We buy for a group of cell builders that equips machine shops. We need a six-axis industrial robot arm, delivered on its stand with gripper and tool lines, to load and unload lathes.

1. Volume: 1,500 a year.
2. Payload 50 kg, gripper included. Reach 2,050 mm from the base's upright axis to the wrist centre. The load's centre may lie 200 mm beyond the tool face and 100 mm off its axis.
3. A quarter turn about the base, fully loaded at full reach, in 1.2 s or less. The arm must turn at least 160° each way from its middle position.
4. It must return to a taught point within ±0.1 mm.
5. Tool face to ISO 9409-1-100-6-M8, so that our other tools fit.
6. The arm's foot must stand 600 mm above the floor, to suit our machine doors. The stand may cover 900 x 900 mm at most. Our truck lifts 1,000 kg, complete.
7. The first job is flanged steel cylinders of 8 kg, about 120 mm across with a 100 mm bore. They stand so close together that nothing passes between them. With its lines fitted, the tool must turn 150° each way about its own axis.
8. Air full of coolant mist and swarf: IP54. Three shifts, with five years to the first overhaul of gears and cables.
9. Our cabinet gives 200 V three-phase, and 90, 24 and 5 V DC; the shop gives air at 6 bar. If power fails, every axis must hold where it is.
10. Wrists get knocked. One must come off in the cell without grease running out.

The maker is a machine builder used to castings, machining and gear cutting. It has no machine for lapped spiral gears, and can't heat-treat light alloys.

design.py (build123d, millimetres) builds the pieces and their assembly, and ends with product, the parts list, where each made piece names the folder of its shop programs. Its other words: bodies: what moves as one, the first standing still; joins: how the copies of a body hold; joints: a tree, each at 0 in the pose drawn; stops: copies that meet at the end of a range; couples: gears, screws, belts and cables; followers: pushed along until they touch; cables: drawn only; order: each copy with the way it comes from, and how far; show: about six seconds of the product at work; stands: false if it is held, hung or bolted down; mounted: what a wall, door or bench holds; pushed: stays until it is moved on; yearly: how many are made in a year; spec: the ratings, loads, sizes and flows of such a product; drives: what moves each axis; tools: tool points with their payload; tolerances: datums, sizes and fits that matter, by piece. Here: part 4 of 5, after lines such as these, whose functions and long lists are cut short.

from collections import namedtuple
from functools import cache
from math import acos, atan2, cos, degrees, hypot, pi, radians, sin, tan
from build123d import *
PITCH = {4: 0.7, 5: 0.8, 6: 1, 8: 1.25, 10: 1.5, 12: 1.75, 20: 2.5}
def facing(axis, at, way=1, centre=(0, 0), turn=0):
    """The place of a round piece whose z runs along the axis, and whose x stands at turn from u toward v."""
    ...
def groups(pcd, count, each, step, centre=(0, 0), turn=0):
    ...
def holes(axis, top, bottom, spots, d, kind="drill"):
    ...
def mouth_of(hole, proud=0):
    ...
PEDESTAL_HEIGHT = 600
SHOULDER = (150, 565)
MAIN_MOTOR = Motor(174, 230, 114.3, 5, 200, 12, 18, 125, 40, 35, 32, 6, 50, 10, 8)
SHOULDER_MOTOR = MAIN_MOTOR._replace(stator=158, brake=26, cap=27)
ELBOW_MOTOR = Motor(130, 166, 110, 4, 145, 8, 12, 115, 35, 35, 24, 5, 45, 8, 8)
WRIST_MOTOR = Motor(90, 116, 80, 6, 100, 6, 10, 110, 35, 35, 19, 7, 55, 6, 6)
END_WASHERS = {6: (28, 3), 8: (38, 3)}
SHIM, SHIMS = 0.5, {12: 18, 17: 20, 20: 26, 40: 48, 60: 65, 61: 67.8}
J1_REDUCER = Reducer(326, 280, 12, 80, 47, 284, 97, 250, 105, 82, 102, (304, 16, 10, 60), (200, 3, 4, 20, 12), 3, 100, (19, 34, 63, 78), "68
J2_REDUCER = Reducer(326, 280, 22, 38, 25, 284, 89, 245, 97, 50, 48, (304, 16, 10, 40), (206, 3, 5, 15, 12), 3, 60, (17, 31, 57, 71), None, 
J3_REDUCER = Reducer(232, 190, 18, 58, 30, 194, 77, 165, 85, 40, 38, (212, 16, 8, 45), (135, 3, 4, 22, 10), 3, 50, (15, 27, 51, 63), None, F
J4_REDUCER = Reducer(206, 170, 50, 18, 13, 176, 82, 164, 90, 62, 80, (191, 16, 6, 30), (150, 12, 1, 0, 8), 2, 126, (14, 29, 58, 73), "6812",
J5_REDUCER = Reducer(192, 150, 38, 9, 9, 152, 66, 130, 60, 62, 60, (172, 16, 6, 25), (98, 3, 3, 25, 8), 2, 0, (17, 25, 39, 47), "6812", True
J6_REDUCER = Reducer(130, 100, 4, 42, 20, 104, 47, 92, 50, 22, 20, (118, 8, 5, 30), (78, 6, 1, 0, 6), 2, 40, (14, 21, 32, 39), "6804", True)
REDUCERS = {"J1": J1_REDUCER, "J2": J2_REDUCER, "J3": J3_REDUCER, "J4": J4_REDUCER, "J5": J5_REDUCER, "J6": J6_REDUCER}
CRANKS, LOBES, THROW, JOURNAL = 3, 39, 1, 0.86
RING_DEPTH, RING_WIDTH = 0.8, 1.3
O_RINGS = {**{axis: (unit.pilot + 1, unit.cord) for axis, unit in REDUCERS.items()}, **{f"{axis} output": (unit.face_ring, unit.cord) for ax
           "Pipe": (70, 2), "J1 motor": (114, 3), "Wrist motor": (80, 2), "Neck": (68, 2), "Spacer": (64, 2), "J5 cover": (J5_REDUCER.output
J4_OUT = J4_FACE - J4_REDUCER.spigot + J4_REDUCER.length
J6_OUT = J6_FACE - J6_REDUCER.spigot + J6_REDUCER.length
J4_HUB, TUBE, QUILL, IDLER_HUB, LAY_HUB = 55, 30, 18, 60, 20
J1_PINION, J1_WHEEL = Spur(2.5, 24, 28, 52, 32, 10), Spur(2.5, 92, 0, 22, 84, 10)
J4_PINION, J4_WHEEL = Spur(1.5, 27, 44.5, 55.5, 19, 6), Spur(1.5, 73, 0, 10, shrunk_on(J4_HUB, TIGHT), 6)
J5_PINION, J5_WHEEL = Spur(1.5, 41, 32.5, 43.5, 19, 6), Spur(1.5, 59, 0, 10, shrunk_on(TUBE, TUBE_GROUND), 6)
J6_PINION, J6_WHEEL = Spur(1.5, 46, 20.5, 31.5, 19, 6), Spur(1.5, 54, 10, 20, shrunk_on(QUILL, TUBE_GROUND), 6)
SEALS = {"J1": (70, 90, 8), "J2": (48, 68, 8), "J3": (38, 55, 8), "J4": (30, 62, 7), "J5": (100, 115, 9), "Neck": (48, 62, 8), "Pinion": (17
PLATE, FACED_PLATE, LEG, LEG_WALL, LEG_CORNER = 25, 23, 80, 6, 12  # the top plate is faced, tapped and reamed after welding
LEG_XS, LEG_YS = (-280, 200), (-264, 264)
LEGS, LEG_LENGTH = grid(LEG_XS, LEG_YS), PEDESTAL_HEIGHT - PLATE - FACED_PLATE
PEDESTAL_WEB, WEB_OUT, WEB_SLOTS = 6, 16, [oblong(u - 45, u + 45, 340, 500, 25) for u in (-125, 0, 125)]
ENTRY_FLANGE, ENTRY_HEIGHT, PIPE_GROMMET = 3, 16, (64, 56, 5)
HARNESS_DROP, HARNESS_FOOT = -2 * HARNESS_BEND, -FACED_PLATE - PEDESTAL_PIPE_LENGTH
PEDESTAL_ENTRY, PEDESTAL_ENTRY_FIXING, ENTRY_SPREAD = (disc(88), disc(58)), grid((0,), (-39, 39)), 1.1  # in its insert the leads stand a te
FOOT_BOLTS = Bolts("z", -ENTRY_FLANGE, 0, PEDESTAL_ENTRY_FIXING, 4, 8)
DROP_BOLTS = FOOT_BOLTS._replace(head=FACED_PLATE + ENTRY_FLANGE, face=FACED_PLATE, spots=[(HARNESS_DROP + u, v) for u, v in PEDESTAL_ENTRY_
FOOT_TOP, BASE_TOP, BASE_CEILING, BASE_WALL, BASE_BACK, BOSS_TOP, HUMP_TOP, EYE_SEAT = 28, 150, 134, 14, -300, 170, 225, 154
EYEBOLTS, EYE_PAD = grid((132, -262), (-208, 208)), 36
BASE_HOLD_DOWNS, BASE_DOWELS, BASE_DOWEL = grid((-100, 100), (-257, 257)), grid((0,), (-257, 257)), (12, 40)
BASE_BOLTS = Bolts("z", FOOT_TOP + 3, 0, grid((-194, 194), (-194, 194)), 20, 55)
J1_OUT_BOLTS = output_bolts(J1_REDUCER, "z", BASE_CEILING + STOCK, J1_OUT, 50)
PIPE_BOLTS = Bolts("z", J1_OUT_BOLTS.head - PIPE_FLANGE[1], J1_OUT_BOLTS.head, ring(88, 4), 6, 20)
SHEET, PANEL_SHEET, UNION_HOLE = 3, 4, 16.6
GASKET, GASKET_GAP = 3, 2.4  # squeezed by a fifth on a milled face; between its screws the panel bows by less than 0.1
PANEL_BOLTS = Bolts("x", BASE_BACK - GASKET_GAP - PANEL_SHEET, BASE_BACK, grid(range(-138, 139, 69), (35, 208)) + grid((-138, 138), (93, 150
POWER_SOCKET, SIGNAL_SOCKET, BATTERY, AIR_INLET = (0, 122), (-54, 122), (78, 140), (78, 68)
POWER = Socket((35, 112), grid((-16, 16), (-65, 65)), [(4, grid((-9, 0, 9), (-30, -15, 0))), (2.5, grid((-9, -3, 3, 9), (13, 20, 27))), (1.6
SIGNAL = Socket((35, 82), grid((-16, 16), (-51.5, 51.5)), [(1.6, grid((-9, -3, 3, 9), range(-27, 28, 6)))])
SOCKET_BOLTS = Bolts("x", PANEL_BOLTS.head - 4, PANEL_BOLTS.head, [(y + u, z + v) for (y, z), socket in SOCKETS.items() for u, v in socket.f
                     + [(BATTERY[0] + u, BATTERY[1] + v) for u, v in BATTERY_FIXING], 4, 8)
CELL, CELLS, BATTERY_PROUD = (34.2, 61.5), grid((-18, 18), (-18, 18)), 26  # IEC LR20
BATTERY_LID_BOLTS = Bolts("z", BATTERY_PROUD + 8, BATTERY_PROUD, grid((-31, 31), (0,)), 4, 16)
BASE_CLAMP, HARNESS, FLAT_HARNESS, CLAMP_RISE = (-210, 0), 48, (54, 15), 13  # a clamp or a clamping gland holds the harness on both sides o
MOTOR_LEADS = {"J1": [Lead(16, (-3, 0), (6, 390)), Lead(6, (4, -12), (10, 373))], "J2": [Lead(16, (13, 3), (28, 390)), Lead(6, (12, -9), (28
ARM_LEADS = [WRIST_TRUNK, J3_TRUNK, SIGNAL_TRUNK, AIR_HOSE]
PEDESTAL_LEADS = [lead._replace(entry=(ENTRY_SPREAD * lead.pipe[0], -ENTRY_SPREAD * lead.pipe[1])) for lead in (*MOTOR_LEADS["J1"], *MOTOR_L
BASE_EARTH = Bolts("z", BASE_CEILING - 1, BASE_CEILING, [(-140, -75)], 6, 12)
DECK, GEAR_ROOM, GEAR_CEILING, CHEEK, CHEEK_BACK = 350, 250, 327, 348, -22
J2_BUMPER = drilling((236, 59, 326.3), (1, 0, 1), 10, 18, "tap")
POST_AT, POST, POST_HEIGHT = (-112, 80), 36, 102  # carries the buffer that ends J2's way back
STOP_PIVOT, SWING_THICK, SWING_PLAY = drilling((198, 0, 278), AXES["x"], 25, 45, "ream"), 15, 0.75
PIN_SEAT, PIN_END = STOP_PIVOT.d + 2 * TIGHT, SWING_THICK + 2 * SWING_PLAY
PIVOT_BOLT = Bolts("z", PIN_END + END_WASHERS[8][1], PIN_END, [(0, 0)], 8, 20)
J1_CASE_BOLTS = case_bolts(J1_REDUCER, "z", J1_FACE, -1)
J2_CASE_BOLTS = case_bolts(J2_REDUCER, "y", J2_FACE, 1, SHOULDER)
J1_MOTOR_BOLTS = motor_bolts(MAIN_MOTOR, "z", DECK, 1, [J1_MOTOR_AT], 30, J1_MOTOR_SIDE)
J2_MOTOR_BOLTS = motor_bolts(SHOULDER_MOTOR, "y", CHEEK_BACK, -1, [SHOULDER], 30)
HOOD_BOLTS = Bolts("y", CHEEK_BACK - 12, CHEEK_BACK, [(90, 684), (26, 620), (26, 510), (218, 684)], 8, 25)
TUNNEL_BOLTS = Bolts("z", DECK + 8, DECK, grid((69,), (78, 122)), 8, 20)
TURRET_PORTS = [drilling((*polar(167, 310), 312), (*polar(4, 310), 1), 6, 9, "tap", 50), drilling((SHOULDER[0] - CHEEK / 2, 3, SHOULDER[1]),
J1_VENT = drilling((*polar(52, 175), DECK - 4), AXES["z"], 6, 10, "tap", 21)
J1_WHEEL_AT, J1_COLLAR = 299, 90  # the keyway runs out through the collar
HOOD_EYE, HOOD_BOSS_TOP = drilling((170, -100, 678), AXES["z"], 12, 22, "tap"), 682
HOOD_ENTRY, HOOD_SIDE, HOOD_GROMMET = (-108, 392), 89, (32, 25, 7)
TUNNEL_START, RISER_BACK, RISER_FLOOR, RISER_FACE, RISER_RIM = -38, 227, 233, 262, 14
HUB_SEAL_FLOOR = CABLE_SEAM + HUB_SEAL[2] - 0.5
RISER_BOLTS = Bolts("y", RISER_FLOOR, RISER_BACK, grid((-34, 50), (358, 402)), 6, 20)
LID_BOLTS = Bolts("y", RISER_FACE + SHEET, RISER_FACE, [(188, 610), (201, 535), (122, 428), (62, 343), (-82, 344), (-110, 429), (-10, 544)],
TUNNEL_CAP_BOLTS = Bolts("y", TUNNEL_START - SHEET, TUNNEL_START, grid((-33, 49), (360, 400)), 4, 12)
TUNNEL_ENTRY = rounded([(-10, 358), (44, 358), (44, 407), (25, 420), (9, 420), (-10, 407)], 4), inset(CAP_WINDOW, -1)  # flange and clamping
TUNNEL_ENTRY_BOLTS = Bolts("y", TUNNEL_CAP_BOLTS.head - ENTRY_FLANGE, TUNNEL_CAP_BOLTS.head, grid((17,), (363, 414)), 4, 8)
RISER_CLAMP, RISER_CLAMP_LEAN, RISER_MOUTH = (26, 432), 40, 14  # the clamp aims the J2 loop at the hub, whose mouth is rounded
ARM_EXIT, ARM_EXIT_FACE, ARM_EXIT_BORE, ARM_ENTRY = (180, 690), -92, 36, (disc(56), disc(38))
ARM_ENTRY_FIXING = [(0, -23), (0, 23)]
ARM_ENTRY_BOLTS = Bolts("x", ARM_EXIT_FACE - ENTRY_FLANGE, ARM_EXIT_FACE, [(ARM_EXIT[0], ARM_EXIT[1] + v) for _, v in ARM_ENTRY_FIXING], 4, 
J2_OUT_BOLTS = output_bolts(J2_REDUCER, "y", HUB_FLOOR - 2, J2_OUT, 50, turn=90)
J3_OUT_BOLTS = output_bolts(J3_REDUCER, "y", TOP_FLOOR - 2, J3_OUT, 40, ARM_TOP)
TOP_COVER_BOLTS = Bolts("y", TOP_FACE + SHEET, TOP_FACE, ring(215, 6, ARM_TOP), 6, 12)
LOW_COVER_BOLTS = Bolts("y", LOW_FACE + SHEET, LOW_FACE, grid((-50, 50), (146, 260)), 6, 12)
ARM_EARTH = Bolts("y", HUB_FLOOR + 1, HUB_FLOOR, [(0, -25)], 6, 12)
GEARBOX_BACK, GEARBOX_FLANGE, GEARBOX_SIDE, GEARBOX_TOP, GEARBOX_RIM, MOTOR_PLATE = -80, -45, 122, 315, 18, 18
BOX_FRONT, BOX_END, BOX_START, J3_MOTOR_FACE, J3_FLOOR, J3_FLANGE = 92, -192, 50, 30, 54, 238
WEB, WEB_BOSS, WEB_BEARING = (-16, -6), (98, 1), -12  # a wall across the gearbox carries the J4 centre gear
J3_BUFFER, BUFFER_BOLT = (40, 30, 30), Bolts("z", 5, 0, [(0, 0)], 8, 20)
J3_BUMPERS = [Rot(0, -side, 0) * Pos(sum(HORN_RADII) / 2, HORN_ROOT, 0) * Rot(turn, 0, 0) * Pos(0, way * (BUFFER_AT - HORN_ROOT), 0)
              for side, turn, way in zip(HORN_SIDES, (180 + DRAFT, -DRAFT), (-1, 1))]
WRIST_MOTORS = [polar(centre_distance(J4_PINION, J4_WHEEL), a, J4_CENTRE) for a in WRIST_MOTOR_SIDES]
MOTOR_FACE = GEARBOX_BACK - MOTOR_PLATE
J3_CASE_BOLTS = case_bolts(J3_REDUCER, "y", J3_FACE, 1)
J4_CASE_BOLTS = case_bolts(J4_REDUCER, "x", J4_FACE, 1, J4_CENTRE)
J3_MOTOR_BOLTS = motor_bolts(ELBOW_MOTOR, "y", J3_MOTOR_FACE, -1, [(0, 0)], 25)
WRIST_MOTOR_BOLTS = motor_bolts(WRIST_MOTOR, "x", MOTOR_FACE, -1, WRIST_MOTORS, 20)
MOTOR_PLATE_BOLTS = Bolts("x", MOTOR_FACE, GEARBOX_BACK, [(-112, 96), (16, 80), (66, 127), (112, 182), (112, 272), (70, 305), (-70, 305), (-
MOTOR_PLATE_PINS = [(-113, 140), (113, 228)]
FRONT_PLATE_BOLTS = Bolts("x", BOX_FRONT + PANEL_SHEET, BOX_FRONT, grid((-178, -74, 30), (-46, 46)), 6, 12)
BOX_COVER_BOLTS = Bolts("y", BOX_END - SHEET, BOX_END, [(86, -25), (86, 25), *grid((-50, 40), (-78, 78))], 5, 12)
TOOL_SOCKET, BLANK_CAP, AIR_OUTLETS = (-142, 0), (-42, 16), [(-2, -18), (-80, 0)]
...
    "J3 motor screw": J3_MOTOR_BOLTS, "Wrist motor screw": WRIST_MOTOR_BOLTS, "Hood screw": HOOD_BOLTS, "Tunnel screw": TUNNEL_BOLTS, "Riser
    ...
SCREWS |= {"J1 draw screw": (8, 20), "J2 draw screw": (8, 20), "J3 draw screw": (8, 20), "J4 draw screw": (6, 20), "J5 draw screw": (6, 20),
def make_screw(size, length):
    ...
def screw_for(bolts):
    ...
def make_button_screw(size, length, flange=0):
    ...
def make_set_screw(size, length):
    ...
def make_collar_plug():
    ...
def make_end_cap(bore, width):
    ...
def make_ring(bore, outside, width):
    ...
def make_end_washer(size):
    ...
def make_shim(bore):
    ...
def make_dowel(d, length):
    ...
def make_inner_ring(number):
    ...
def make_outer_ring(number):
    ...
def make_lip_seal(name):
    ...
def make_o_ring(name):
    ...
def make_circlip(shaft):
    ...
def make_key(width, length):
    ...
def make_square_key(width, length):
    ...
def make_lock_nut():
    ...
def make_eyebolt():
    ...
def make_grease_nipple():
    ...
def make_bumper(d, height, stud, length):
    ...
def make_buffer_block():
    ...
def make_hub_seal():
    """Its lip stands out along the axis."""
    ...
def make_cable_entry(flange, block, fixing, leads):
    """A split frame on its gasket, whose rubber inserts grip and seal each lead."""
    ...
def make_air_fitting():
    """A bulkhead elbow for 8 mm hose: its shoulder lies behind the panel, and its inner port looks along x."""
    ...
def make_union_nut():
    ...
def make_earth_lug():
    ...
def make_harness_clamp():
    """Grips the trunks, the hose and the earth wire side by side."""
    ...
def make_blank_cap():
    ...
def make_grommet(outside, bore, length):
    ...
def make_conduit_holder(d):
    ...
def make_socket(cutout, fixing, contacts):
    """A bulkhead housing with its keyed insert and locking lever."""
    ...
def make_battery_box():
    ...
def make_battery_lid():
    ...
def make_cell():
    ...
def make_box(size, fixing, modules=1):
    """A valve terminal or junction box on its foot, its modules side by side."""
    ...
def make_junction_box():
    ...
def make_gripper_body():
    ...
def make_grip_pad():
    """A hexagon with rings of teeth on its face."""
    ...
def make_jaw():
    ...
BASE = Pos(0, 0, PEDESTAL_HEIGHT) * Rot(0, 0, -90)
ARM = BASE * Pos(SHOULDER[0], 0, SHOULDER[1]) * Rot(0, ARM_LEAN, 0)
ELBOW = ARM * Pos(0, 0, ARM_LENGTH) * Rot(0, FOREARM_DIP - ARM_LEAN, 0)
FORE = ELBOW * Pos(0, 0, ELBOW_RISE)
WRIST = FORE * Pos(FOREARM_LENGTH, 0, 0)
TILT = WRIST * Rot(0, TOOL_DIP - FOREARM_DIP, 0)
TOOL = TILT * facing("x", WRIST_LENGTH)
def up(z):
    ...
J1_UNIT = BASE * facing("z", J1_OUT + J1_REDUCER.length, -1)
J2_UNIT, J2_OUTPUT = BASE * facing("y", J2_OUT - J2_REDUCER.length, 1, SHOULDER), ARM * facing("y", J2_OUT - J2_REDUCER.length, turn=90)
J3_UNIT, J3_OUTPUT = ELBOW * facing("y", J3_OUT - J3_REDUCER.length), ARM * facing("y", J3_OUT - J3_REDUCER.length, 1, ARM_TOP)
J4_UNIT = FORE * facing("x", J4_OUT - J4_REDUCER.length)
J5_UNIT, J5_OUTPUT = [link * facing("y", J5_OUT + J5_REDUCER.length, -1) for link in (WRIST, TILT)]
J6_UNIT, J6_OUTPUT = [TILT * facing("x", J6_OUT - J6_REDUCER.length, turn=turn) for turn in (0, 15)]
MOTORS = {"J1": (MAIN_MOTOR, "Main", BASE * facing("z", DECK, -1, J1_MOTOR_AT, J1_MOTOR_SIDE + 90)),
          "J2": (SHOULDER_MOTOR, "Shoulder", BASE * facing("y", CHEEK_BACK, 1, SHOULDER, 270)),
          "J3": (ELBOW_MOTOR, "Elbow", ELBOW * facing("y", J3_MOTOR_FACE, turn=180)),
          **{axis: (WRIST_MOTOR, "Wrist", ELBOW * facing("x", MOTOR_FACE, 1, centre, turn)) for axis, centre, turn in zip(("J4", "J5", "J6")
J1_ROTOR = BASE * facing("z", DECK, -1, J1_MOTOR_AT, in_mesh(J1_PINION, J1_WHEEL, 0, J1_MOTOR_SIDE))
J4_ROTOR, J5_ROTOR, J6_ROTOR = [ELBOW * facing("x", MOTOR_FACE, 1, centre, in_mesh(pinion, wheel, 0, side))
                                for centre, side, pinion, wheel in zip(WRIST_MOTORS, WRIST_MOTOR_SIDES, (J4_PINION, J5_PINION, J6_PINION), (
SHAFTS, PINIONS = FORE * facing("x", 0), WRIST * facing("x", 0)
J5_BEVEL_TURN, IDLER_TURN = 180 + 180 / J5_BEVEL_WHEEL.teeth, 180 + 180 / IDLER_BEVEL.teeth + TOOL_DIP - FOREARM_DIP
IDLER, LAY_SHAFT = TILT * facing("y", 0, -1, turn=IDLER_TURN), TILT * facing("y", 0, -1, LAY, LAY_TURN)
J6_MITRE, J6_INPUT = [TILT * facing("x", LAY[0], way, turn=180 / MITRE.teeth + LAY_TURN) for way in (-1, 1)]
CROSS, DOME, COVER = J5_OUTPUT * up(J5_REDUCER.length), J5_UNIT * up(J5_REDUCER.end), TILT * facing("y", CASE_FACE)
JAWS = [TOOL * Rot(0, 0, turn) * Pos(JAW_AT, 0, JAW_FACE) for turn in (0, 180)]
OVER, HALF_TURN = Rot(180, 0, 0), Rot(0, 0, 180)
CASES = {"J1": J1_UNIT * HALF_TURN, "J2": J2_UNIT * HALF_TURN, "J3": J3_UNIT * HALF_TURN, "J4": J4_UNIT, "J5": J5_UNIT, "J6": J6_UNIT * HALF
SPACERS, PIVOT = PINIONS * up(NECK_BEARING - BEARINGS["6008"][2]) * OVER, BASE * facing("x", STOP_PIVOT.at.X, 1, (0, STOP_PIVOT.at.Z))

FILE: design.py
# Each bearing's piece and place, and the bodies that its inner and its outer ring turn with
BEARING_PLACES = {
    "J1 lower": ("Bearing 6816", J1_UNIT * up(J1_REDUCER.zones[0]), "J1 input", "base"),
    "J1 upper": ("Bearing 6816", BASE * up(GEAR_CEILING), "J1 input", "turret"),
    "J4 front": ("Bearing 6812", J4_UNIT * up(J4_REDUCER.zones[0]), "J4 input", "forearm"),
    "J4 rear": ("Bearing 6812", SHAFTS * up(WEB_BEARING), "J4 input", "elbow"),
    "J5 wheel": ("Bearing 6812", SHAFTS * up(BELL_BEARING), "middle shaft", "J4 input"),
    "J6 wheel front": ("Bearing 6806", SHAFTS * up(J5_WHEEL_AT), "inner shaft", "middle shaft"),
    "J6 wheel rear": ("Bearing 6806", SHAFTS * up(TAIL_BEARING), "inner shaft", "elbow"),
    "J5 pinion front": ("Bearing 6008", SPACERS * OVER, "middle shaft", "forearm"),
    "J5 pinion rear": ("Bearing 6008 2RS", PINIONS * up(NUT_AT), "middle shaft", "forearm"),  # behind the bath's seal, so it has seals and grease of its own
    "J6 pinion front": ("Bearing 6803", PINIONS * up(PINION_FRONT) * OVER, "inner shaft", "middle shaft"),
    "J6 pinion rear": ("Bearing 6803", PINIONS * up(INNER_BEARING) * OVER, "inner shaft", "middle shaft"),
    "idler head": ("Bearing 6812", WRIST * facing("y", IDLER_BEARINGS[0]), "idler", "forearm"),
    "idler tail": ("Bearing 6812", WRIST * facing("y", IDLER_BEARINGS[1]), "idler", "forearm"),
    "tilt": ("Bearing 6818", WRIST * facing("y", TILT_BEARING), "forearm", "tilt"),
    "lay head": ("Mitre bearing", LAY_SHAFT * up(-LAY_HEAD), "lay shaft", "tilt"),
    "lay tail": ("Bearing 6004", LAY_SHAFT * up(-CASE_FLOOR), "lay shaft", "tilt"),
    **{f"J5 input {z}": ("J5 input bearing", J5_UNIT * up(z), "J5 input", body) for z, body in zip(input_bearings(J5_REDUCER), ("forearm", "tilt"))},
    **{f"J6 input {z}": ("J6 input bearing", J6_UNIT * up(z), "J6 input", body) for z, body in zip(input_bearings(J6_REDUCER), ("tilt", "flange"))}}
# Each shim's piece, place and body
SHIM_PLACES = {
    "J5 pinion": ("Shim 40", PINIONS * up(NECK_BEARING), "middle shaft"), "neck": ("Shim 61", PINIONS * up(NUT_AT) * OVER, "forearm"),
    "J6 pinion": ("Shim 17", PINIONS * up(PINION_FRONT), "inner shaft"), "J6 pinion clip": ("Shim 17", PINIONS * up(J6_PINION_GROOVE[2]), "inner shaft"),
    "J5 wheel": ("Shim 60", WRIST * facing("y", WHEEL_BACK, -1), "J5 input"), "J5 wheel clip": ("Shim 60", WRIST * facing("y", WHEEL_FRONT), "J5 input"),
    "idler": ("Shim 60", IDLER * up(-IDLER_BEARINGS[0]), "idler"), "idler clip": ("Shim 60", IDLER * up(SIDE_CLIPS), "idler"),
    "lay": ("Shim 20", LAY_SHAFT * up(-LAY_TAIL), "lay shaft"), "lay clip": ("Shim 20", LAY_SHAFT * up(SIDE_CLIPS), "lay shaft"),
    "mitre": ("Shim 12", J6_MITRE * up(MITRE_BACK) * OVER, "J6 input")}


def housing(*axes):
    return {f"{MOTORS[axes[0]][1]} motor {part}": [MOTORS[axis][2] for axis in axes] for part in ("stator", "brake", "encoder", "encoder board")}


def sealed(name, *faces):
    """An O-ring on the floor of its room, under each face."""
    return {f"{name} O-ring": [face * up((0.5 - RING_DEPTH) * O_RINGS[name][1]) for face in faces]}


def fixed_half(axis, bolts):
    unit, at = REDUCERS[axis], CASES[axis]
    spurs, _, discs, _ = unit.zones
    return {f"{axis} reducer case": [at], f"{axis} main bearing": [at * up(z + 0.5) for z in (spurs, discs - 0.3)],
            **sealed(axis, at * up(unit.spigot) * OVER), f"{axis} case screw": bolts}


def output_half(axis, unit, at, bolts):
    _, rear, discs, _ = unit.zones
    return {f"{axis} reducer carrier": [at], f"{axis} cycloid disc": [at * up(rear + 0.1), at * up((rear + discs) / 2 + 0.6) * Rot(0, 0, 360 / CRANKS)],
            f"{axis} crank": [at * Pos(*s) for s in crank_spots(unit)], f"{axis} output screw": bolts, **(sealed(f"{axis} output", at * up(unit.length)) if unit.face_ring else {})}


def with_pinion(axis, at, gear):
    motor, kind, _ = MOTORS[axis]
    end = at * up(pinion_end(gear, motor))
    return {f"{kind} motor rotor": [at], f"{axis} pinion": [at], f"End washer M{motor.draw}": [end], f"{axis} draw screw": [end * up(END_WASHERS[motor.draw][1])]}


def with_input_gear(axis):
    motor, kind, at = MOTORS[axis]
    return {f"{kind} motor rotor": [at], f"{axis} input gear": [at], f"{axis} draw screw": [at * up(motor.reach + 1 + 0.6 * motor.draw)]}


def grease(frame, inlets, *axes):
    return {"Grease nipple": [frame * mouth_of(port, 0.5) for port in inlets], "Grease plug": [CASES[axis] * mouth_of(case_outlet(REDUCERS[axis])) for axis in axes]}


def on_panel(centre, proud=0):
    return BASE * facing("x", PANEL_BOLTS.head - proud, -1, centre)


def on_outlets(centre):
    return ELBOW * facing("x", FRONT_PLATE_BOLTS.head, 1, centre)


def unions(*panels):
    return {"Air fitting": [at * up(-PANEL_SHEET) for at in panels], "Union nut": list(panels)}


def earthed(frame, bolts):
    return {"Earth lug": [at * up(-1) * Rot(0, 0, 180) for at in bolts.places(frame)], "Earth screw": bolts.places(frame)}


PLACES = {
    "base": {
        "Floor plate": [BASE * up(-PEDESTAL_HEIGHT)], "Leg": [BASE * Pos(*s, PLATE - PEDESTAL_HEIGHT) for s in LEGS], "Top plate": [BASE * up(-FACED_PLATE)],
        "Side web": [BASE * facing("y", y + way * (WEB_OUT - PEDESTAL_WEB / 2), way, (sum(LEG_XS) / 2, PLATE - PEDESTAL_HEIGHT), turn) for y, way, turn in zip(LEG_YS, (-1, 1), (0, 180))],
        "End web": [BASE * facing("x", x + way * (WEB_OUT - PEDESTAL_WEB / 2), way, (0, PLATE - PEDESTAL_HEIGHT), turn) for x, way, turn in zip(LEG_XS, (-1, 1), (180, 0))],
        "Pedestal pipe": [BASE * up(HARNESS_FOOT)], "Pipe grommet": [BASE], "Pedestal entry": [BASE * Pos(HARNESS_DROP, 0, 0) * HALF_TURN, BASE * up(HARNESS_FOOT) * OVER],
        "Entry screw": DROP_BOLTS.places(BASE * up(-FACED_PLATE)) + FOOT_BOLTS.places(BASE * up(HARNESS_FOOT)),
        "Base": [BASE], "Base bolt": BASE_BOLTS.places(BASE), "Base washer": [BASE * Pos(*s, FOOT_TOP) for s in BASE_BOLTS.spots],
        "Base dowel": [BASE * Pos(*s, -BASE_DOWEL[1] / 2) for s in BASE_DOWELS], "Eyebolt": [BASE * facing("z", EYE_SEAT, 1, s, turn) for s, turn in zip(EYEBOLTS, (0, 90, 0, 0))],
        "Cable pipe": [BASE * up(PIPE_BOLTS.head)], "Pipe screw": PIPE_BOLTS.places(BASE), **sealed("Pipe", BASE * facing("z", J1_OUT_BOLTS.head, -1)),
        **output_half("J1", J1_REDUCER, J1_UNIT, J1_OUT_BOLTS.places(BASE)),
        "Connector panel": [BASE * facing("x", PANEL_BOLTS.head)], "Panel gasket": [BASE * facing("x", BASE_BACK - GASKET)], "Panel screw": PANEL_BOLTS.places(BASE),
        "Harness socket": [on_panel(POWER_SOCKET)], "Signal socket": [on_panel(SIGNAL_SOCKET)],
        "Battery box": [on_panel(BATTERY)], "Battery lid": [on_panel(BATTERY, BATTERY_PROUD)], "Cell": [on_panel(BATTERY, BATTERY_PROUD - CELL[1]) * Pos(*s) for s in CELLS],
        "Battery screw": BATTERY_LID_BOLTS.places(on_panel(BATTERY)), **unions(on_panel(AIR_INLET) * HALF_TURN), "Socket screw": SOCKET_BOLTS.places(BASE),
        "Base clamp": [BASE * facing("z", BASE_CEILING, -1, BASE_CLAMP)], **earthed(BASE, BASE_EARTH)},
    "turret": {
        "Turret": [BASE], **fixed_half("J1", J1_CASE_BOLTS.places(BASE)), **fixed_half("J2", J2_CASE_BOLTS.places(BASE)),
        "J1 lip seal": [BASE * facing("z", DECK - 4.5, -1)], "J2 lip seal": [BASE * facing("y", CHEEK_BACK + 8, 1, SHOULDER)],
        **housing("J1"), **housing("J2"), **sealed("J1 motor", MOTORS["J1"][2] * OVER), "J1 motor screw": J1_MOTOR_BOLTS.places(BASE), "J2 motor screw": J2_MOTOR_BOLTS.places(BASE),
        "Motor hood": [BASE], "Hood screw": HOOD_BOLTS.places(BASE), "Eyebolt": [BASE * Pos(HOOD_EYE.at)],
        "Hood grommet": [BASE * facing("x", HOOD_SIDE, -1, HOOD_ENTRY)], "Pipe grommet": [BASE * facing("z", DECK, -1)],
        "Tunnel cap": [BASE * facing("y", TUNNEL_START, -1)], "Tunnel cap screw": TUNNEL_CAP_BOLTS.places(BASE),
        "Tunnel entry": [BASE * facing("y", TUNNEL_CAP_BOLTS.head, -1)], "Entry screw": TUNNEL_ENTRY_BOLTS.places(BASE), "Hub seal": [BASE * facing("y", HUB_SEAL_FLOOR, -1, SHOULDER)],
        "Cable tunnel": [BASE], "Tunnel screw": TUNNEL_BOLTS.places(BASE), "Cable riser": [BASE], "Riser screw": RISER_BOLTS.places(BASE),
        "Riser lid": [BASE * facing("y", LID_BOLTS.head, -1)], "Cover screw": LID_BOLTS.places(BASE),
        "Stop post": [BASE * Pos(*POST_AT, DECK)], "J2 bumper": [BASE * mouth_of(J2_BUMPER), BASE * Pos(*POST_AT, DECK + POST_HEIGHT)],
        "Harness clamp": [BASE * facing("y", RISER_FLOOR, 1, RISER_CLAMP, -RISER_CLAMP_LEAN)],
        "Stop pin": [PIVOT], "Pivot washer": [PIVOT * up(PIN_END)], "Pivot screw": PIVOT_BOLT.places(PIVOT), **grease(BASE, TURRET_PORTS, "J1", "J2"),
        "Vent plug": [BASE * mouth_of(J1_VENT)]},
    "swing stop": {"Swing stop": [PIVOT * up(SWING_PLAY)]},
    "J1 input": {"J1 centre gear": [J1_UNIT], "J1 wheel": [BASE * up(J1_WHEEL_AT)]},
    "J1 rotor": with_pinion("J1", J1_ROTOR, J1_PINION),
    "J2 rotor": with_input_gear("J2"),
    "lower arm": {
        "Lower arm": [ARM], **output_half("J2", J2_REDUCER, J2_OUTPUT, J2_OUT_BOLTS.places(ARM)), **output_half("J3", J3_REDUCER, J3_OUTPUT, J3_OUT_BOLTS.places(ARM)),
        "Upper arm cover": [ARM * facing("y", TOP_COVER_BOLTS.head, -1)], "Lower arm cover": [ARM * facing("y", LOW_COVER_BOLTS.head, -1)],
        "Cover screw": TOP_COVER_BOLTS.places(ARM) + LOW_COVER_BOLTS.places(ARM), "Arm entry": [ARM * facing("x", ARM_EXIT_FACE, -1, ARM_EXIT)], "Box screw": ARM_ENTRY_BOLTS.places(ARM),
        **earthed(ARM, ARM_EARTH)},
    "elbow": {
        "Elbow casing": [ELBOW], **fixed_half("J3", J3_CASE_BOLTS.places(ELBOW)), **fixed_half("J4", J4_CASE_BOLTS.places(ELBOW)),
        "J3 lip seal": [ELBOW * facing("y", J3_MOTOR_FACE + 6)], **housing("J3"), "J3 motor screw": J3_MOTOR_BOLTS.places(ELBOW),
        "Motor plate": [ELBOW], "Motor plate screw": MOTOR_PLATE_BOLTS.places(ELBOW), "Dowel": [ELBOW * facing("x", GEARBOX_BACK - 10, 1, s) for s in MOTOR_PLATE_PINS],
        **sealed("Wrist motor", *[ELBOW * facing("x", MOTOR_FACE, -1, c) for c in WRIST_MOTORS]), **housing("J4", "J5", "J6"), "Wrist motor screw": WRIST_MOTOR_BOLTS.places(ELBOW),
        "Elbow cover": [ELBOW * facing("y", BOX_END, -1)], "Elbow cover screw": BOX_COVER_BOLTS.places(ELBOW),
        "Outlet plate": [ELBOW * facing("x", BOX_FRONT)], "Outlet screw": FRONT_PLATE_BOLTS.places(ELBOW), "Tool socket": [on_outlets(TOOL_SOCKET)],
        "Socket screw": TOOL_SOCKET_BOLTS.places(ELBOW), "Blank cap": [on_outlets(BLANK_CAP)], **unions(*[on_outlets(s) * HALF_TURN for s in AIR_OUTLETS]),
        "Junction box": [ELBOW * facing("x", GEARBOX_BACK, -1, JUNCTION_AT)], "Box screw": JUNCTION_BOLTS.places(ELBOW),
        "Valve plate": [ELBOW * facing("y", -GEARBOX_SIDE, -1)], "Valve plate screw": VALVE_PLATE_BOLTS.places(ELBOW),
        "Valve terminal": [ELBOW * facing("y", VALVE_PLATE_BOLTS.head, -1, VALVE_AT)], "Valve screw": VALVE_BOLTS.places(ELBOW),
        "Bundle grommet": [ELBOW * facing("y", -GEARBOX_SIDE, 1, BUNDLE_START)], **grease(ELBOW, [ELBOW_PORT, GEARBOX_PORT], "J3", "J4"),
        "J3 bumper": [ELBOW * at for at in J3_BUMPERS], "Bumper screw": [ELBOW * at * up(BUFFER_BOLT.head) for at in J3_BUMPERS]},
    "J3 rotor": with_input_gear("J3"),
    "J4 rotor": with_pinion("J4", J4_ROTOR, J4_PINION),
    "J5 rotor": with_pinion("J5", J5_ROTOR, J5_PINION),
    "J6 rotor": with_pinion("J6", J6_ROTOR, J6_PINION),
    "J4 input": {"J4 centre gear": [SHAFTS], "J4 wheel": [SHAFTS * up(J4_WHEEL_AT)], "Circlip 55": [SHAFTS * up(J4_SEAT[0]) * OVER],
                 "Wheel key": [SHAFTS * Pos(J4_HUB / 2, 0, sum(J4_SEAT) / 2)]},
    "forearm": {
        "Forearm": [FORE], **output_half("J4", J4_REDUCER, J4_UNIT, J4_OUT_BOLTS.places(FORE)), "Bundle clamp": [FORE * Pos(CLAMP_PADS[1], 0, PAD_TOP)],
        "Wrist body": [WRIST], "Wrist screw": WRIST_BOLTS.places(FORE), "Dowel": [FORE * facing("x", FOREARM_END - 10, 1, s) for s in WRIST_PIN],
        **fixed_half("J5", J5_CASE_BOLTS.places(WRIST)), "J5 cover": [DOME], "J5 cover screw": DOME_BOLTS.places(DOME), **sealed("J5 cover", DOME), "Cover plug": [DOME * up(PLUG_SEAT)],
        "Outer spacer": [SPACERS], "Spacer O-ring": [SPACERS * up(sum(SPACER_GROOVE[1:]) / 2)], "Neck lip seal": [SPACERS * up(NECK_SEAL_AT) * OVER],
        "Seal sleeve": [WRIST * facing("y", TILT_BEARING, -1)], "J4 lip seal": [FORE * facing("x", J4_OUT - 1, -1)], **sealed("Neck", WRIST * facing("x", WRIST_BACK, -1))},

    "middle shaft": {
        "Middle shaft": [SHAFTS * up(TUBE_AT)], "Shaft key": [SHAFTS * Pos(TUBE / 2, 0, TUBE_AT + TUBE_KEY)], "J5 wheel": [SHAFTS * up(J5_WHEEL_AT)],
        "Tube lip seal": [SHAFTS * up(TUBE_AT + SEALS["Tube"][2]) * OVER], "Pinion lip seal": [PINIONS * up(TUBE_SOCKET)],
        "J5 bevel pinion": [PINIONS], "Inner spacer": [SPACERS], "Lock nut": [PINIONS * up(NUT_AT) * OVER]},
    "inner shaft": {
        "Inner shaft": [SHAFTS * up(J6_WHEEL_AT)], "Shaft key": [SHAFTS * Pos(QUILL / 2, 0, J6_WHEEL_AT + QUILL_KEY)], "J6 wheel": [SHAFTS * up(J6_WHEEL_AT)],
        "J6 bevel pinion": [PINIONS], "Shaft plug": [SHAFTS * up(J6_WHEEL_AT)], "Circlip 17": [PINIONS * up(J6_PINION_GROOVE[2]) * OVER]},
    "J5 input": {
        "J5 centre gear": [J5_UNIT * Rot(0, 0, J5_BEVEL_TURN)], "J5 bevel wheel": [WRIST * facing("y", 0, turn=J5_BEVEL_TURN)], "Circlip 60": [WRIST * facing("y", WHEEL_FRONT + SHIM)],
        "Wheel key": [WRIST * facing("y", (WHEEL_FRONT + WHEEL_BACK) / 2, turn=J5_BEVEL_TURN) * Pos(J5_REDUCER.gear / 2, 0)]},
    "tilt": {
        "Tilt housing": [TILT], **output_half("J5", J5_REDUCER, J5_OUTPUT, J5_OUT_BOLTS.places(CROSS)), "J5 lip seal": [TILT * facing("y", SEAL_FLOOR)],
        "Cross shaft": [CROSS], "Cross shaft screw": CROSS_BOLTS.places(COVER), "Cross dowel": [COVER * Pos(*s, CROSS_PILOT - CROSS_PIN[1] / 2) for s in CROSS_PINS],
        "Side cover": [COVER], "Side cover screw": SIDE_COVER_BOLTS.places(TILT), "Dowel": [TILT * facing("y", CASE_FACE - 12, 1, s) for s in SIDE_PINS],
        "Retainer screw": RETAINER_BOLTS.places(TILT), **fixed_half("J6", J6_CASE_BOLTS.places(TILT)), **grease(COVER, [SIDE_PORT], "J6")},
    "idler": {
        "Idler bevel": [IDLER], "Idler wheel": [IDLER * up(-SIDE_GEARS)], "Wheel key": [IDLER * Pos(IDLER_HUB / 2, 0, SIDE_KEY_AT)], "Circlip 60": [IDLER * up(SIDE_CLIPS) * OVER]},
    "lay shaft": {
        "Lay mitre": [LAY_SHAFT], "Lay wheel": [LAY_SHAFT * up(-SIDE_GEARS)], "Wheel key": [LAY_SHAFT * Pos(LAY_HUB / 2, 0, SIDE_KEY_AT)], "Circlip 20": [LAY_SHAFT * up(SIDE_CLIPS) * OVER],
        "Lay spacer": [LAY_SHAFT * up(SHIM - LAY_TAIL)]},
    "J6 input": {
        "J6 mitre": [J6_MITRE], "Mitre key": [J6_MITRE * Pos(MITRE_SHANK / 2, 0, MITRE_KEY_AT)], "J6 input gear": [J6_INPUT * up(J6_OUT - J6_REDUCER.length - LAY[0])],
        "Mitre screw": [J6_INPUT * up(3.5 - MITRE_TAIL)]},
    "flange": {
        "Tool flange": [TOOL], **output_half("J6", J6_REDUCER, J6_OUTPUT, FLANGE_BOLTS.places(TOOL)), "Flange dowel": [TOOL * Pos(*FLANGE_PIN[0], -FLANGE_THICK)],
        "Gripper adapter": [TOOL], "Adapter screw": ADAPTER_BOLTS.places(TOOL), "Gripper body": [TOOL],
        "Gripper cheek": [TOOL * facing("y", max(b.head, b.face), -1) for b in CHEEK_BOLTS],
        "Cheek screw": [at for k, at in enumerate(CHEEK_BOLTS[0].places(TOOL)) if k % 3] + CHEEK_BOLTS[1].places(TOOL),
        "Bundle bracket": [TOOL * facing("y", CHEEK_BOLTS[0].head, -1)], "Bracket screw": BRACKET_BOLTS.places(TOOL), "Tool clamp": [TOOL * facing("y", BRACKET_BOLTS.head, -1, TOOL_CLAMP, 90)],
        "Sensor box": [TOOL * facing("x", -ADAPTER[0] / 2, -1, (0, GRIPPER_BOX_AT))], "Check valve block": [TOOL * facing("x", ADAPTER[0] / 2, 1, (0, GRIPPER_BOX_AT))],
        "Box screw": [at for b in GRIPPER_BOX_BOLTS for at in b.places(TOOL)]},
    **{body: {"Jaw": [at], "Finger": [at], "Finger screw": FINGER_BOLTS.places(at), "Grip pad": [at * mouth_of(hole) for hole in PAD_HOLES]} for body, at in zip(("left jaw", "right jaw"), JAWS)}}
RINGS = [(f"{piece} {part}", at, body) for piece, at, *bodies in BEARING_PLACES.values() for part, body in zip(("inner", "outer"), bodies)]
for ring_name, ring_place, ring_body in [*RINGS, *SHIM_PLACES.values()]:
    PLACES[ring_body].setdefault(ring_name, []).append(ring_place)


def placed(name, piece):
    return [at * piece for pieces in PLACES.values() for at in pieces.get(name, [])]


if __name__ == "__main__":
    assembly = Compound(children=[
        *placed("Floor plate", make_floor_plate()),  # Floor plate
        *placed("Leg", make_leg()),  # Leg
        *placed("Top plate", make_top_plate()),  # Top plate
        *placed("Pedestal pipe", make_pedestal_pipe()),  # Pedestal pipe
        *placed("Base", make_base()),  # Base
        *placed("Cable pipe", make_cable_pipe()),  # Cable pipe
        *placed("Connector panel", make_connector_panel()),  # Connector panel
        *placed("Turret", make_turret()),  # Turret
        *placed("Swing stop", make_swing_stop()),  # Swing stop
        *placed("J1 wheel", make_j1_wheel()),  # J1 wheel
        *placed("J1 pinion", make_j1_pinion()),  # J1 pinion
        *placed("Motor hood", make_motor_hood()),  # Motor hood
        *placed("Cable tunnel", make_cable_tunnel()),  # Cable tunnel
        *placed("Cable riser", make_cable_riser()),  # Cable riser
        *placed("Riser lid", make_riser_lid()),  # Riser lid
        *placed("Lower arm", make_lower_arm()),  # Lower arm
        *placed("Upper arm cover", make_upper_arm_cover()),  # Upper arm cover
        *placed("Lower arm cover", make_lower_arm_cover()),  # Lower arm cover
        *placed("Elbow casing", make_elbow_casing()),  # Elbow casing
        *placed("Motor plate", make_motor_plate()),  # Motor plate
        *placed("Elbow cover", make_elbow_cover()),  # Elbow cover
        *placed("Outlet plate", make_outlet_plate()),  # Outlet plate
        *placed("Valve plate", make_valve_plate()),  # Valve plate
        *placed("J4 pinion", make_j4_pinion()),  # J4 pinion
        *placed("J5 pinion", make_j5_pinion()),  # J5 pinion
        *placed("J6 pinion", make_j6_pinion()),  # J6 pinion
        *placed("J4 wheel", make_j4_wheel()),  # J4 wheel
        *placed("J5 wheel", make_j5_wheel()),  # J5 wheel
        *placed("J6 wheel", make_j6_wheel()),  # J6 wheel
        *placed("Forearm", make_forearm()),  # Forearm
        *placed("Middle shaft", make_middle_shaft()),  # Middle shaft
        *placed("Inner shaft", make_inner_shaft()),  # Inner shaft
        *placed("Wrist body", make_wrist_body()),  # Wrist body
        *placed("J5 bevel pinion", make_j5_bevel_pinion()),  # J5 bevel pinion
        *placed("J6 bevel pinion", make_j6_bevel_pinion()),  # J6 bevel pinion
        *placed("Inner spacer", make_inner_spacer()),  # Inner spacer
        *placed("Outer spacer", make_outer_spacer()),  # Outer spacer
        *placed("J5 bevel wheel", make_j5_bevel_wheel()),  # J5 bevel wheel
        *placed("J5 cover", make_j5_cover()),  # J5 cover
        *placed("Seal sleeve", make_seal_sleeve()),  # Seal sleeve
        *placed("Cross shaft", make_cross_shaft()),  # Cross shaft
        *placed("Tilt housing", make_tilt_housing()),  # Tilt housing
        *placed("Side cover", make_side_cover()),  # Side cover
        *placed("Idler bevel", make_idler_bevel()),  # Idler bevel
        *placed("Idler wheel", make_idler_wheel()),  # Idler wheel
        *placed("Lay mitre", make_lay_mitre()),  # Lay mitre
        *placed("Lay wheel", make_lay_wheel()),  # Lay wheel
        *placed("J6 mitre", make_j6_mitre()),  # J6 mitre
        *placed("Tool flange", make_tool_flange()),  # Tool flange
        *placed("Gripper adapter", make_gripper_adapter()),  # Gripper adapter
        *placed("Gripper cheek", make_gripper_cheek()),  # Gripper cheek
        *placed("Finger", make_finger()),  # Finger
        *placed("Stop post", make_stop_post()),  # Stop post
        *placed("Stop pin", make_stop_pin()),  # Stop pin
        *placed("Panel gasket", make_panel_gasket()),  # Panel gasket
        *placed("Bundle bracket", make_bundle_bracket()),  # Bundle bracket
        *placed("Side web", make_side_web()),  # Side web
        *placed("End web", make_end_web()),  # End web
        *placed("Tunnel cap", make_tunnel_cap()),  # Tunnel cap
        *placed("Lay spacer", make_lay_spacer()),  # Lay spacer
        *placed("Main motor stator", make_stator(MAIN_MOTOR)),  # Main motor stator
        *placed("Main motor rotor", make_rotor(MAIN_MOTOR)),  # Main motor rotor
        *placed("Main motor brake", make_brake(MAIN_MOTOR)),  # Main motor brake
        *placed("Main motor encoder", make_encoder(MAIN_MOTOR)),  # Main motor encoder
        *placed("Main motor encoder board", make_encoder_board(MAIN_MOTOR)),  # Main motor encoder board
        *placed("Shoulder motor stator", make_stator(SHOULDER_MOTOR)),  # Shoulder motor stator
        *placed("Shoulder motor rotor", make_rotor(SHOULDER_MOTOR)),  # Shoulder motor rotor
        *placed("Shoulder motor brake", make_brake(SHOULDER_MOTOR)),  # Shoulder motor brake
        *placed("Shoulder motor encoder", make_encoder(SHOULDER_MOTOR)),  # Shoulder motor encoder
        *placed("Shoulder motor encoder board", make_encoder_board(SHOULDER_MOTOR)),  # Shoulder motor encoder board
        *placed("Elbow motor stator", make_stator(ELBOW_MOTOR)),  # Elbow motor stator
        *placed("Elbow motor rotor", make_rotor(ELBOW_MOTOR)),  # Elbow motor rotor
        *placed("Elbow motor brake", make_brake(ELBOW_MOTOR)),  # Elbow motor brake
        *placed("Elbow motor encoder", make_encoder(ELBOW_MOTOR)),  # Elbow motor encoder
        *placed("Elbow motor encoder board", make_encoder_board(ELBOW_MOTOR)),  # Elbow motor encoder board
        *placed("Wrist motor stator", make_stator(WRIST_MOTOR)),  # Wrist motor stator
        *placed("Wrist motor rotor", make_rotor(WRIST_MOTOR)),  # Wrist motor rotor
        *placed("Wrist motor brake", make_brake(WRIST_MOTOR)),  # Wrist motor brake
        *placed("Wrist motor encoder", make_encoder(WRIST_MOTOR)),  # Wrist motor encoder
        *placed("Wrist motor encoder board", make_encoder_board(WRIST_MOTOR)),  # Wrist motor encoder board
        *placed("J1 reducer case", make_reducer_case(J1_REDUCER)),  # J1 reducer case
        *placed("J1 reducer carrier", make_reducer_carrier(J1_REDUCER)),  # J1 reducer carrier
        *placed("J1 main bearing", make_main_bearing(J1_REDUCER)),  # J1 main bearing
        *placed("J1 cycloid disc", make_cycloid_disc(J1_REDUCER)),  # J1 cycloid disc
        *placed("J1 crank", make_crank(J1_REDUCER)),  # J1 crank
        *placed("J1 O-ring", make_o_ring("J1")),  # J1 O-ring
        *placed("J1 output O-ring", make_o_ring("J1 output")),  # J1 output O-ring
        *placed("J1 case screw", screw_for(J1_CASE_BOLTS)),  # J1 case screw
        *placed("J1 output screw", screw_for(J1_OUT_BOLTS)),  # J1 output screw
        *placed("J2 reducer case", make_reducer_case(J2_REDUCER)),  # J2 reducer case
        *placed("J2 reducer carrier", make_reducer_carrier(J2_REDUCER)),  # J2 reducer carrier
        *placed("J2 main bearing", make_main_bearing(J2_REDUCER)),  # J2 main bearing
        *placed("J2 cycloid disc", make_cycloid_disc(J2_REDUCER)),  # J2 cycloid disc
        *placed("J2 crank", make_crank(J2_REDUCER)),  # J2 crank
        *placed("J2 O-ring", make_o_ring("J2")),  # J2 O-ring
        *placed("J2 output O-ring", make_o_ring("J2 output")),  # J2 output O-ring
        *placed("J2 case screw", screw_for(J2_CASE_BOLTS)),  # J2 case screw
        *placed("J2 output screw", screw_for(J2_OUT_BOLTS)),  # J2 output screw
        *placed("J3 reducer case", make_reducer_case(J3_REDUCER)),  # J3 reducer case
        *placed("J3 reducer carrier", make_reducer_carrier(J3_REDUCER)),  # J3 reducer carrier
        *placed("J3 main bearing", make_main_bearing(J3_REDUCER)),  # J3 main bearing
        *placed("J3 cycloid disc", make_cycloid_disc(J3_REDUCER)),  # J3 cycloid disc
        *placed("J3 crank", make_crank(J3_REDUCER)),  # J3 crank
        *placed("J3 O-ring", make_o_ring("J3")),  # J3 O-ring
        *placed("J3 output O-ring", make_o_ring("J3 output")),  # J3 output O-ring
        *placed("J3 case screw", screw_for(J3_CASE_BOLTS)),  # J3 case screw
        *placed("J3 output screw", screw_for(J3_OUT_BOLTS)),  # J3 output screw
        *placed("J4 reducer case", make_reducer_case(J4_REDUCER)),  # J4 reducer case
        *placed("J4 reducer carrier", make_reducer_carrier(J4_REDUCER)),  # J4 reducer carrier
        *placed("J4 main bearing", make_main_bearing(J4_REDUCER)),  # J4 main bearing
        *placed("J4 cycloid disc", make_cycloid_disc(J4_REDUCER)),  # J4 cycloid disc
        *placed("J4 crank", make_crank(J4_REDUCER)),  # J4 crank
        *placed("J4 O-ring", make_o_ring("J4")),  # J4 O-ring
        *placed("J4 output O-ring", make_o_ring("J4 output")),  # J4 output O-ring
        *placed("J4 case screw", screw_for(J4_CASE_BOLTS)),  # J4 case screw
        *placed("J4 output screw", screw_for(J4_OUT_BOLTS)),  # J4 output screw
        *placed("J5 reducer case", make_reducer_case(J5_REDUCER)),  # J5 reducer case
        *placed("J5 reducer carrier", make_reducer_carrier(J5_REDUCER)),  # J5 reducer carrier
        *placed("J5 main bearing", make_main_bearing(J5_REDUCER)),  # J5 main bearing
        *placed("J5 cycloid disc", make_cycloid_disc(J5_REDUCER)),  # J5 cycloid disc
        *placed("J5 crank", make_crank(J5_REDUCER)),  # J5 crank
        *placed("J5 O-ring", make_o_ring("J5")),  # J5 O-ring
        *placed("J5 cover O-ring", make_o_ring("J5 cover")),  # J5 cover O-ring
        *placed("J5 case screw", screw_for(J5_CASE_BOLTS)),  # J5 case screw
        *placed("J5 output screw", screw_for(J5_OUT_BOLTS)),  # J5 output screw
        *placed("J6 reducer case", make_reducer_case(J6_REDUCER)),  # J6 reducer case
        *placed("J6 reducer carrier", make_reducer_carrier(J6_REDUCER)),  # J6 reducer carrier
        *placed("J6 main bearing", make_main_bearing(J6_REDUCER)),  # J6 main bearing
        *placed("J6 cycloid disc", make_cycloid_disc(J6_REDUCER)),  # J6 cycloid disc
        *placed("J6 crank", make_crank(J6_REDUCER)),  # J6 crank
        *placed("J6 O-ring", make_o_ring("J6")),  # J6 O-ring
        *placed("J6 output O-ring", make_o_ring("J6 output")),  # J6 output O-ring
        *placed("J6 case screw", screw_for(J6_CASE_BOLTS)),  # J6 case screw
        *placed("J6 output screw", screw_for(FLANGE_BOLTS)),  # J6 output screw
        *placed("J1 centre gear", make_j1_centre_gear()),  # J1 centre gear
        *placed("J2 input gear", input_gear_for(J2_REDUCER, MAIN_MOTOR)),  # J2 input gear
        *placed("J3 input gear", input_gear_for(J3_REDUCER, ELBOW_MOTOR)),  # J3 input gear
        *placed("J4 centre gear", make_j4_centre_gear()),  # J4 centre gear
        *placed("J5 centre gear", make_j5_centre_gear()),  # J5 centre gear
        *placed("J6 input gear", make_j6_input_gear()),  # J6 input gear
        *placed("J5 input bearing inner", make_inner_ring(J5_REDUCER.bearing)),  # J5 input bearing inner
        *placed("J5 input bearing outer", make_outer_ring(J5_REDUCER.bearing)),  # J5 input bearing outer
        *placed("J6 input bearing inner", make_inner_ring(J6_REDUCER.bearing)),  # J6 input bearing inner
        *placed("J6 input bearing outer", make_outer_ring(J6_REDUCER.bearing)),  # J6 input bearing outer
        *placed("Bearing 6004 inner", make_inner_ring("6004")),  # Bearing 6004 inner
        *placed("Bearing 6004 outer", make_outer_ring("6004")),  # Bearing 6004 outer
        *placed("Bearing 6008 inner", make_inner_ring("6008")),  # Bearing 6008 inner
        *placed("Bearing 6008 outer", make_outer_ring("6008")),  # Bearing 6008 outer
        *placed("Bearing 6008 2RS inner", make_inner_ring("6008 2RS")),  # Bearing 6008 2RS inner
        *placed("Bearing 6008 2RS outer", make_outer_ring("6008 2RS")),  # Bearing 6008 2RS outer
        *placed("Bearing 6803 inner", make_inner_ring("6803")),  # Bearing 6803 inner
        *placed("Bearing 6803 outer", make_outer_ring("6803")),  # Bearing 6803 outer
        *placed("Bearing 6806 inner", make_inner_ring("6806")),  # Bearing 6806 inner
        *placed("Bearing 6806 outer", make_outer_ring("6806")),  # Bearing 6806 outer
        *placed("Bearing 6812 inner", make_inner_ring("6812")),  # Bearing 6812 inner
        *placed("Bearing 6812 outer", make_outer_ring("6812")),  # Bearing 6812 outer
        *placed("Bearing 6816 inner", make_inner_ring("6816")),  # Bearing 6816 inner
        *placed("Bearing 6816 outer", make_outer_ring("6816")),  # Bearing 6816 outer
        *placed("Bearing 6818 inner", make_inner_ring("6818")),  # Bearing 6818 inner
        *placed("Bearing 6818 outer", make_outer_ring("6818")),  # Bearing 6818 outer
        *placed("Mitre bearing inner", make_inner_ring("69/22")),  # Mitre bearing inner
        *placed("Mitre bearing outer", make_outer_ring("69/22")),  # Mitre bearing outer
        *placed("Shim 12", make_shim(12)),  # Shim 12
        *placed("Shim 17", make_shim(17)),  # Shim 17
        *placed("Shim 20", make_shim(20)),  # Shim 20
        *placed("Shim 40", make_shim(40)),  # Shim 40
        *placed("Shim 60", make_shim(60)),  # Shim 60
        *placed("Shim 61", make_shim(61)),  # Shim 61
        *placed("J1 lip seal", make_lip_seal("J1")),  # J1 lip seal
        *placed("J2 lip seal", make_lip_seal("J2")),  # J2 lip seal
        *placed("J3 lip seal", make_lip_seal("J3")),  # J3 lip seal
        *placed("Pipe O-ring", make_o_ring("Pipe")),  # Pipe O-ring
        *placed("J1 motor O-ring", make_o_ring("J1 motor")),  # J1 motor O-ring
        *placed("Wrist motor O-ring", make_o_ring("Wrist motor")),  # Wrist motor O-ring
        *placed("Neck O-ring", make_o_ring("Neck")),  # Neck O-ring
        *placed("J4 lip seal", make_lip_seal("J4")),  # J4 lip seal
        *placed("J5 lip seal", make_lip_seal("J5")),  # J5 lip seal
        *placed("Neck lip seal", make_lip_seal("Neck")),  # Neck lip seal
        *placed("Pinion lip seal", make_lip_seal("Pinion")),  # Pinion lip seal
        *placed("Tube lip seal", make_lip_seal("Tube")),  # Tube lip seal
        *placed("Spacer O-ring", make_o_ring("Spacer")),  # Spacer O-ring
        *placed("Hub seal", make_hub_seal()),  # Hub seal
        *placed("Circlip 17", make_circlip(17)),  # Circlip 17
        *placed("Circlip 20", make_circlip(20)),  # Circlip 20
        *placed("Circlip 55", make_circlip(55)),  # Circlip 55
        *placed("Circlip 60", make_circlip(60)),  # Circlip 60
        *placed("Lock nut", make_lock_nut()),  # Lock nut
        *placed("Shaft key", make_key(6, LONG_KEY)),  # Shaft key
        *placed("Wheel key", make_square_key(6, WHEEL_KEY)),  # Wheel key
        *placed("Mitre key", make_key(4, MITRE_KEY)),  # Mitre key
        *placed("End washer M6", make_end_washer(6)),  # End washer M6
        *placed("Pivot washer", make_end_washer(8)),  # Pivot washer
        *placed("End washer M8", make_end_washer(8)),  # End washer M8
        *placed("Base washer", make_ring(21, 37, 3)),  # Base washer
        *placed("Dowel", make_dowel(6, 20)),  # Dowel
        *placed("Flange dowel", make_dowel(8, 20)),  # Flange dowel
        *placed("Base dowel", make_dowel(*BASE_DOWEL)),  # Base dowel
        *placed("Cross dowel", make_dowel(*CROSS_PIN)),  # Cross dowel
        *placed("Shaft plug", make_end_cap(*QUILL_PLUG)),  # Shaft plug
        *placed("Grip pad", make_grip_pad()),  # Grip pad
        *placed("Eyebolt", make_eyebolt()),  # Eyebolt
        *placed("Grease nipple", make_grease_nipple()),  # Grease nipple
        *placed("Grease plug", make_set_screw(6, 8)),  # Grease plug
        *placed("Vent plug", make_set_screw(6, 6)),  # Vent plug
        *placed("Cover plug", make_collar_plug()),  # Cover plug
        *placed("Pivot screw", screw_for(PIVOT_BOLT)),  # Pivot screw
        *placed("J2 bumper", make_bumper(50, 15, 10, 15)),  # J2 bumper
        *placed("J3 bumper", make_buffer_block()),  # J3 bumper
        *placed("Bumper screw", screw_for(BUFFER_BOLT)),  # Bumper screw
        *placed("Harness socket", make_socket(*POWER)),  # Harness socket
        *placed("Signal socket", make_socket(*SIGNAL)),  # Signal socket
        *placed("Tool socket", make_socket(*TOOL_PLUG)),  # Tool socket
        *placed("Battery box", make_battery_box()),  # Battery box
        *placed("Battery lid", make_battery_lid()),  # Battery lid
        *placed("Cell", make_cell()),  # Cell
        *placed("Air fitting", make_air_fitting()),  # Air fitting
        *placed("Union nut", make_union_nut()),  # Union nut
        *placed("Blank cap", make_blank_cap()),  # Blank cap
        *placed("Tunnel entry", make_cable_entry(*TUNNEL_ENTRY, TUNNEL_ENTRY_BOLTS.spots, MOTOR_LEADS["J1"] + MOTOR_LEADS["J2"])),  # Tunnel entry
        *placed("Pedestal entry", make_cable_entry(*PEDESTAL_ENTRY, PEDESTAL_ENTRY_FIXING, PEDESTAL_LEADS)),  # Pedestal entry
        *placed("Arm entry", make_cable_entry(*ARM_ENTRY, ARM_ENTRY_FIXING, ARM_LEADS)),  # Arm entry
        *placed("Pipe grommet", make_grommet(*PIPE_GROMMET)),  # Pipe grommet
        *placed("Hood grommet", make_grommet(*HOOD_GROMMET)),  # Hood grommet
        *placed("Junction box", make_junction_box()),  # Junction box
        *placed("Valve terminal", make_box(VALVES, VALVE_FIXING, 3)),  # Valve terminal
        *placed("Sensor box", make_box(GRIPPER_BOX, GRIPPER_BOX_FIXING)),  # Sensor box
        *placed("Check valve block", make_box(GRIPPER_BOX, GRIPPER_BOX_FIXING, 2)),  # Check valve block
        *placed("Bundle clamp", make_conduit_holder(BUNDLE)),  # Bundle clamp
        *placed("Tool clamp", make_conduit_holder(WRIST_BUNDLE)),  # Tool clamp
        *placed("Base clamp", make_conduit_holder(HARNESS)),  # Base clamp
        *placed("Harness clamp", make_harness_clamp()),  # Harness clamp
        *placed("Earth lug", make_earth_lug()),  # Earth lug
        *placed("Bundle grommet", make_grommet(*BUNDLE_GROMMET)),  # Bundle grommet
        *placed("Gripper body", make_gripper_body()),  # Gripper body
        *placed("Jaw", make_jaw()),  # Jaw
        *placed("Cover screw", make_button_screw(6, 12)),  # Cover screw
        *placed("Tunnel cap screw", make_button_screw(4, 12)),  # Tunnel cap screw
        *placed("Entry screw", screw_for(TUNNEL_ENTRY_BOLTS)),  # Entry screw
        *placed("Retainer screw", make_button_screw(5, 8, 11.8)),  # Retainer screw
        *placed("Base bolt", make_screw(*SCREWS["Base bolt"])),  # Base bolt
        *placed("Pipe screw", make_screw(*SCREWS["Pipe screw"])),  # Pipe screw
        *placed("Panel screw", make_screw(*SCREWS["Panel screw"])),  # Panel screw
        *placed("Outlet screw", screw_for(FRONT_PLATE_BOLTS)),  # Outlet screw
        *placed("Socket screw", make_screw(*SCREWS["Socket screw"])),  # Socket screw
        *placed("J1 motor screw", make_screw(*SCREWS["J1 motor screw"])),  # J1 motor screw
        *placed("J2 motor screw", make_screw(*SCREWS["J2 motor screw"])),  # J2 motor screw
        *placed("J3 motor screw", make_screw(*SCREWS["J3 motor screw"])),  # J3 motor screw
        *placed("Wrist motor screw", make_screw(*SCREWS["Wrist motor screw"])),  # Wrist motor screw
        *placed("Hood screw", make_screw(*SCREWS["Hood screw"])),  # Hood screw
        *placed("Tunnel screw", make_screw(*SCREWS["Tunnel screw"])),  # Tunnel screw
        *placed("Riser screw", make_screw(*SCREWS["Riser screw"])),  # Riser screw
        *placed("Motor plate screw", make_screw(*SCREWS["Motor plate screw"])),  # Motor plate screw
        *placed("Elbow cover screw", make_screw(*SCREWS["Elbow cover screw"])),  # Elbow cover screw
        *placed("Box screw", make_screw(*SCREWS["Box screw"])),  # Box screw
        *placed("Valve plate screw", make_screw(*SCREWS["Valve plate screw"])),  # Valve plate screw
        *placed("Valve screw", make_screw(*SCREWS["Valve screw"])),  # Valve screw
        *placed("Wrist screw", make_screw(*SCREWS["Wrist screw"])),  # Wrist screw
        *placed("Side cover screw", make_screw(*SCREWS["Side cover screw"])),  # Side cover screw
        *placed("Adapter screw", make_screw(*SCREWS["Adapter screw"])),  # Adapter screw
        *placed("Cheek screw", make_screw(*SCREWS["Cheek screw"])),  # Cheek screw

        *placed("Battery screw", make_screw(*SCREWS["Battery screw"])),  # Battery screw
        *placed("Finger screw", make_screw(*SCREWS["Finger screw"])),  # Finger screw
        *placed("J1 draw screw", make_screw(*SCREWS["J1 draw screw"])),  # J1 draw screw
        *placed("J2 draw screw", make_screw(*SCREWS["J2 draw screw"])),  # J2 draw screw
        *placed("J3 draw screw", make_screw(*SCREWS["J3 draw screw"])),  # J3 draw screw
        *placed("J4 draw screw", make_screw(*SCREWS["J4 draw screw"])),  # J4 draw screw
        *placed("J5 draw screw", make_screw(*SCREWS["J5 draw screw"])),  # J5 draw screw
        *placed("J6 draw screw", make_screw(*SCREWS["J6 draw screw"])),  # J6 draw screw
        *placed("Cross shaft screw", make_screw(*SCREWS["Cross shaft screw"])),  # Cross shaft screw
        *placed("J5 cover screw", screw_for(DOME_BOLTS)),  # J5 cover screw
        *placed("Bracket screw", screw_for(BRACKET_BOLTS)),  # Bracket screw
        *placed("Earth screw", screw_for(BASE_EARTH)),  # Earth screw
        *placed("Mitre screw", make_screw(*SCREWS["Mitre screw"])),  # Mitre screw
    ])

# ---------------------------------------------------------------- the product


def the(name, *bodies):
    """The copies of a piece, all or those on the bodies named."""
    owners = [body for body, pieces in PLACES.items() for _ in pieces.get(name, [])]
    return [f"{name}-{k + 1}" for k, body in enumerate(owners) if not bodies or body in bodies]


def point(frame, *at):
    return list((frame * Pos(*at)).position)


def shift(frame, *way):
    return list((frame * Pos(*way)).position - frame.position)


def toward(frame, *way):
    return shift(frame, *Vector(way).normalized())


def made(material, finish, *names):
    return {name: {"folder": name.lower().replace(" ", "_"), "material": material, "finish": finish} for name in names}


def bought(name, material, finish, grams=None, threads=(), **more):
    return {"bought": name, "material": material, "finish": finish, **({"grams": grams} if grams else {}), **({"threads": list(threads)} if threads else {}), **more}


def tapped(cuts):
    return [{"male": False, "d": c.d, "pitch": PITCH[c.d], "from": list(c.at), "to": list(c.at - c.out * c.depth)} for c in cuts]


def stud(d, length):
    return [{"male": True, "d": d, "pitch": PITCH[d], "from": [0, 0, 0], "to": [0, 0, -length]}]


def motor_unit(kind, motor, rating, grams):
    name = f"AC servo motor 200 V {rating}, IP65 with shaft seal, 90 V spring brake and absolute encoder"
    brake = 0.6 * motor.brake / (motor.stator + motor.brake)
    return {f"{kind} motor stator": bought(name, "steel", "black paint", (0.73 - brake) * grams), f"{kind} motor brake": bought(name, "steel", "black paint", brake * grams),
            f"{kind} motor rotor": bought(name, "steel", "steel", 0.26 * grams, tapped(holes("z", motor.reach, motor.reach - 20, [(0, 0)], motor.draw, "tap"))),
            f"{kind} motor encoder": bought(name, "plastic", "#b5182b plastic", 0.008 * grams), f"{kind} motor encoder board": bought(name, "FR4", "green plastic")}


def reducer_unit(axis, unit, gear, rating, *grams):
    name, size = f"cycloidal reducer with main bearings and output seal, {axis}, {rating}, ratio {abs(RATIOS[axis])}", unit.out_bolts[4]
    threads = tapped(holes("z", unit.length, unit.length - 2.2 * size, groups(*unit.out_bolts[:4]), size, "tap"))
    return {f"{axis} reducer case": bought(name, "steel", BLACK, grams[0], tapped(case_taps(unit))), f"{axis} reducer carrier": bought(name, "steel", BLACK, grams[1], threads),
            **{f"{axis} {part}": bought(name, "steel", "steel", each) for part, each in zip(("main bearing", "cycloid disc", "crank", gear), grams[2:])},
            **{f"{axis} input bearing {part}": bought(name, "steel", "steel") for part in ("inner", "outer") if unit.closed}}


YELLOW, BLACK, GEAR_STEEL = "#ecdd16 paint", "#16161a paint", "case-hardening steel 16MnCr5"
RATIOS = {"J1": -34.86, "J2": 129, "J3": 130, "J4": -32.54, "J5": -36.57, "J6": 41}
# The seats of the J5 and J6 wheels swell when these are shrunk on, so their bearings have more than the normal clearance
BEARING_KINDS = {"6008 2RS": ", sealed and greased for life", "6806": ", clearance C4", "6812": ", clearance C3"}
SCREW_FINISHES = {"Cheek screw": "zinc steel", "Bracket screw": "zinc steel", "Pivot screw": YELLOW}
PIECES = {
    **made("mild steel S235", "#8d99ab paint", "Floor plate", "Leg", "Side web", "End web", "Top plate", "Pedestal pipe"),
    **made("cast iron", "#3d424a paint", "Base"), **made("mild steel S235", "#3d424a paint", "Connector panel"),
    **made("ductile iron", YELLOW, "Turret", "Lower arm"),
    # The foundry supplies the A356 castings solution treated and aged to T6, as their process sheets order.
    **made("aluminium A356", YELLOW, "Motor hood", "Cable riser", "Elbow casing", "Forearm", "Wrist body", "Tilt housing"),
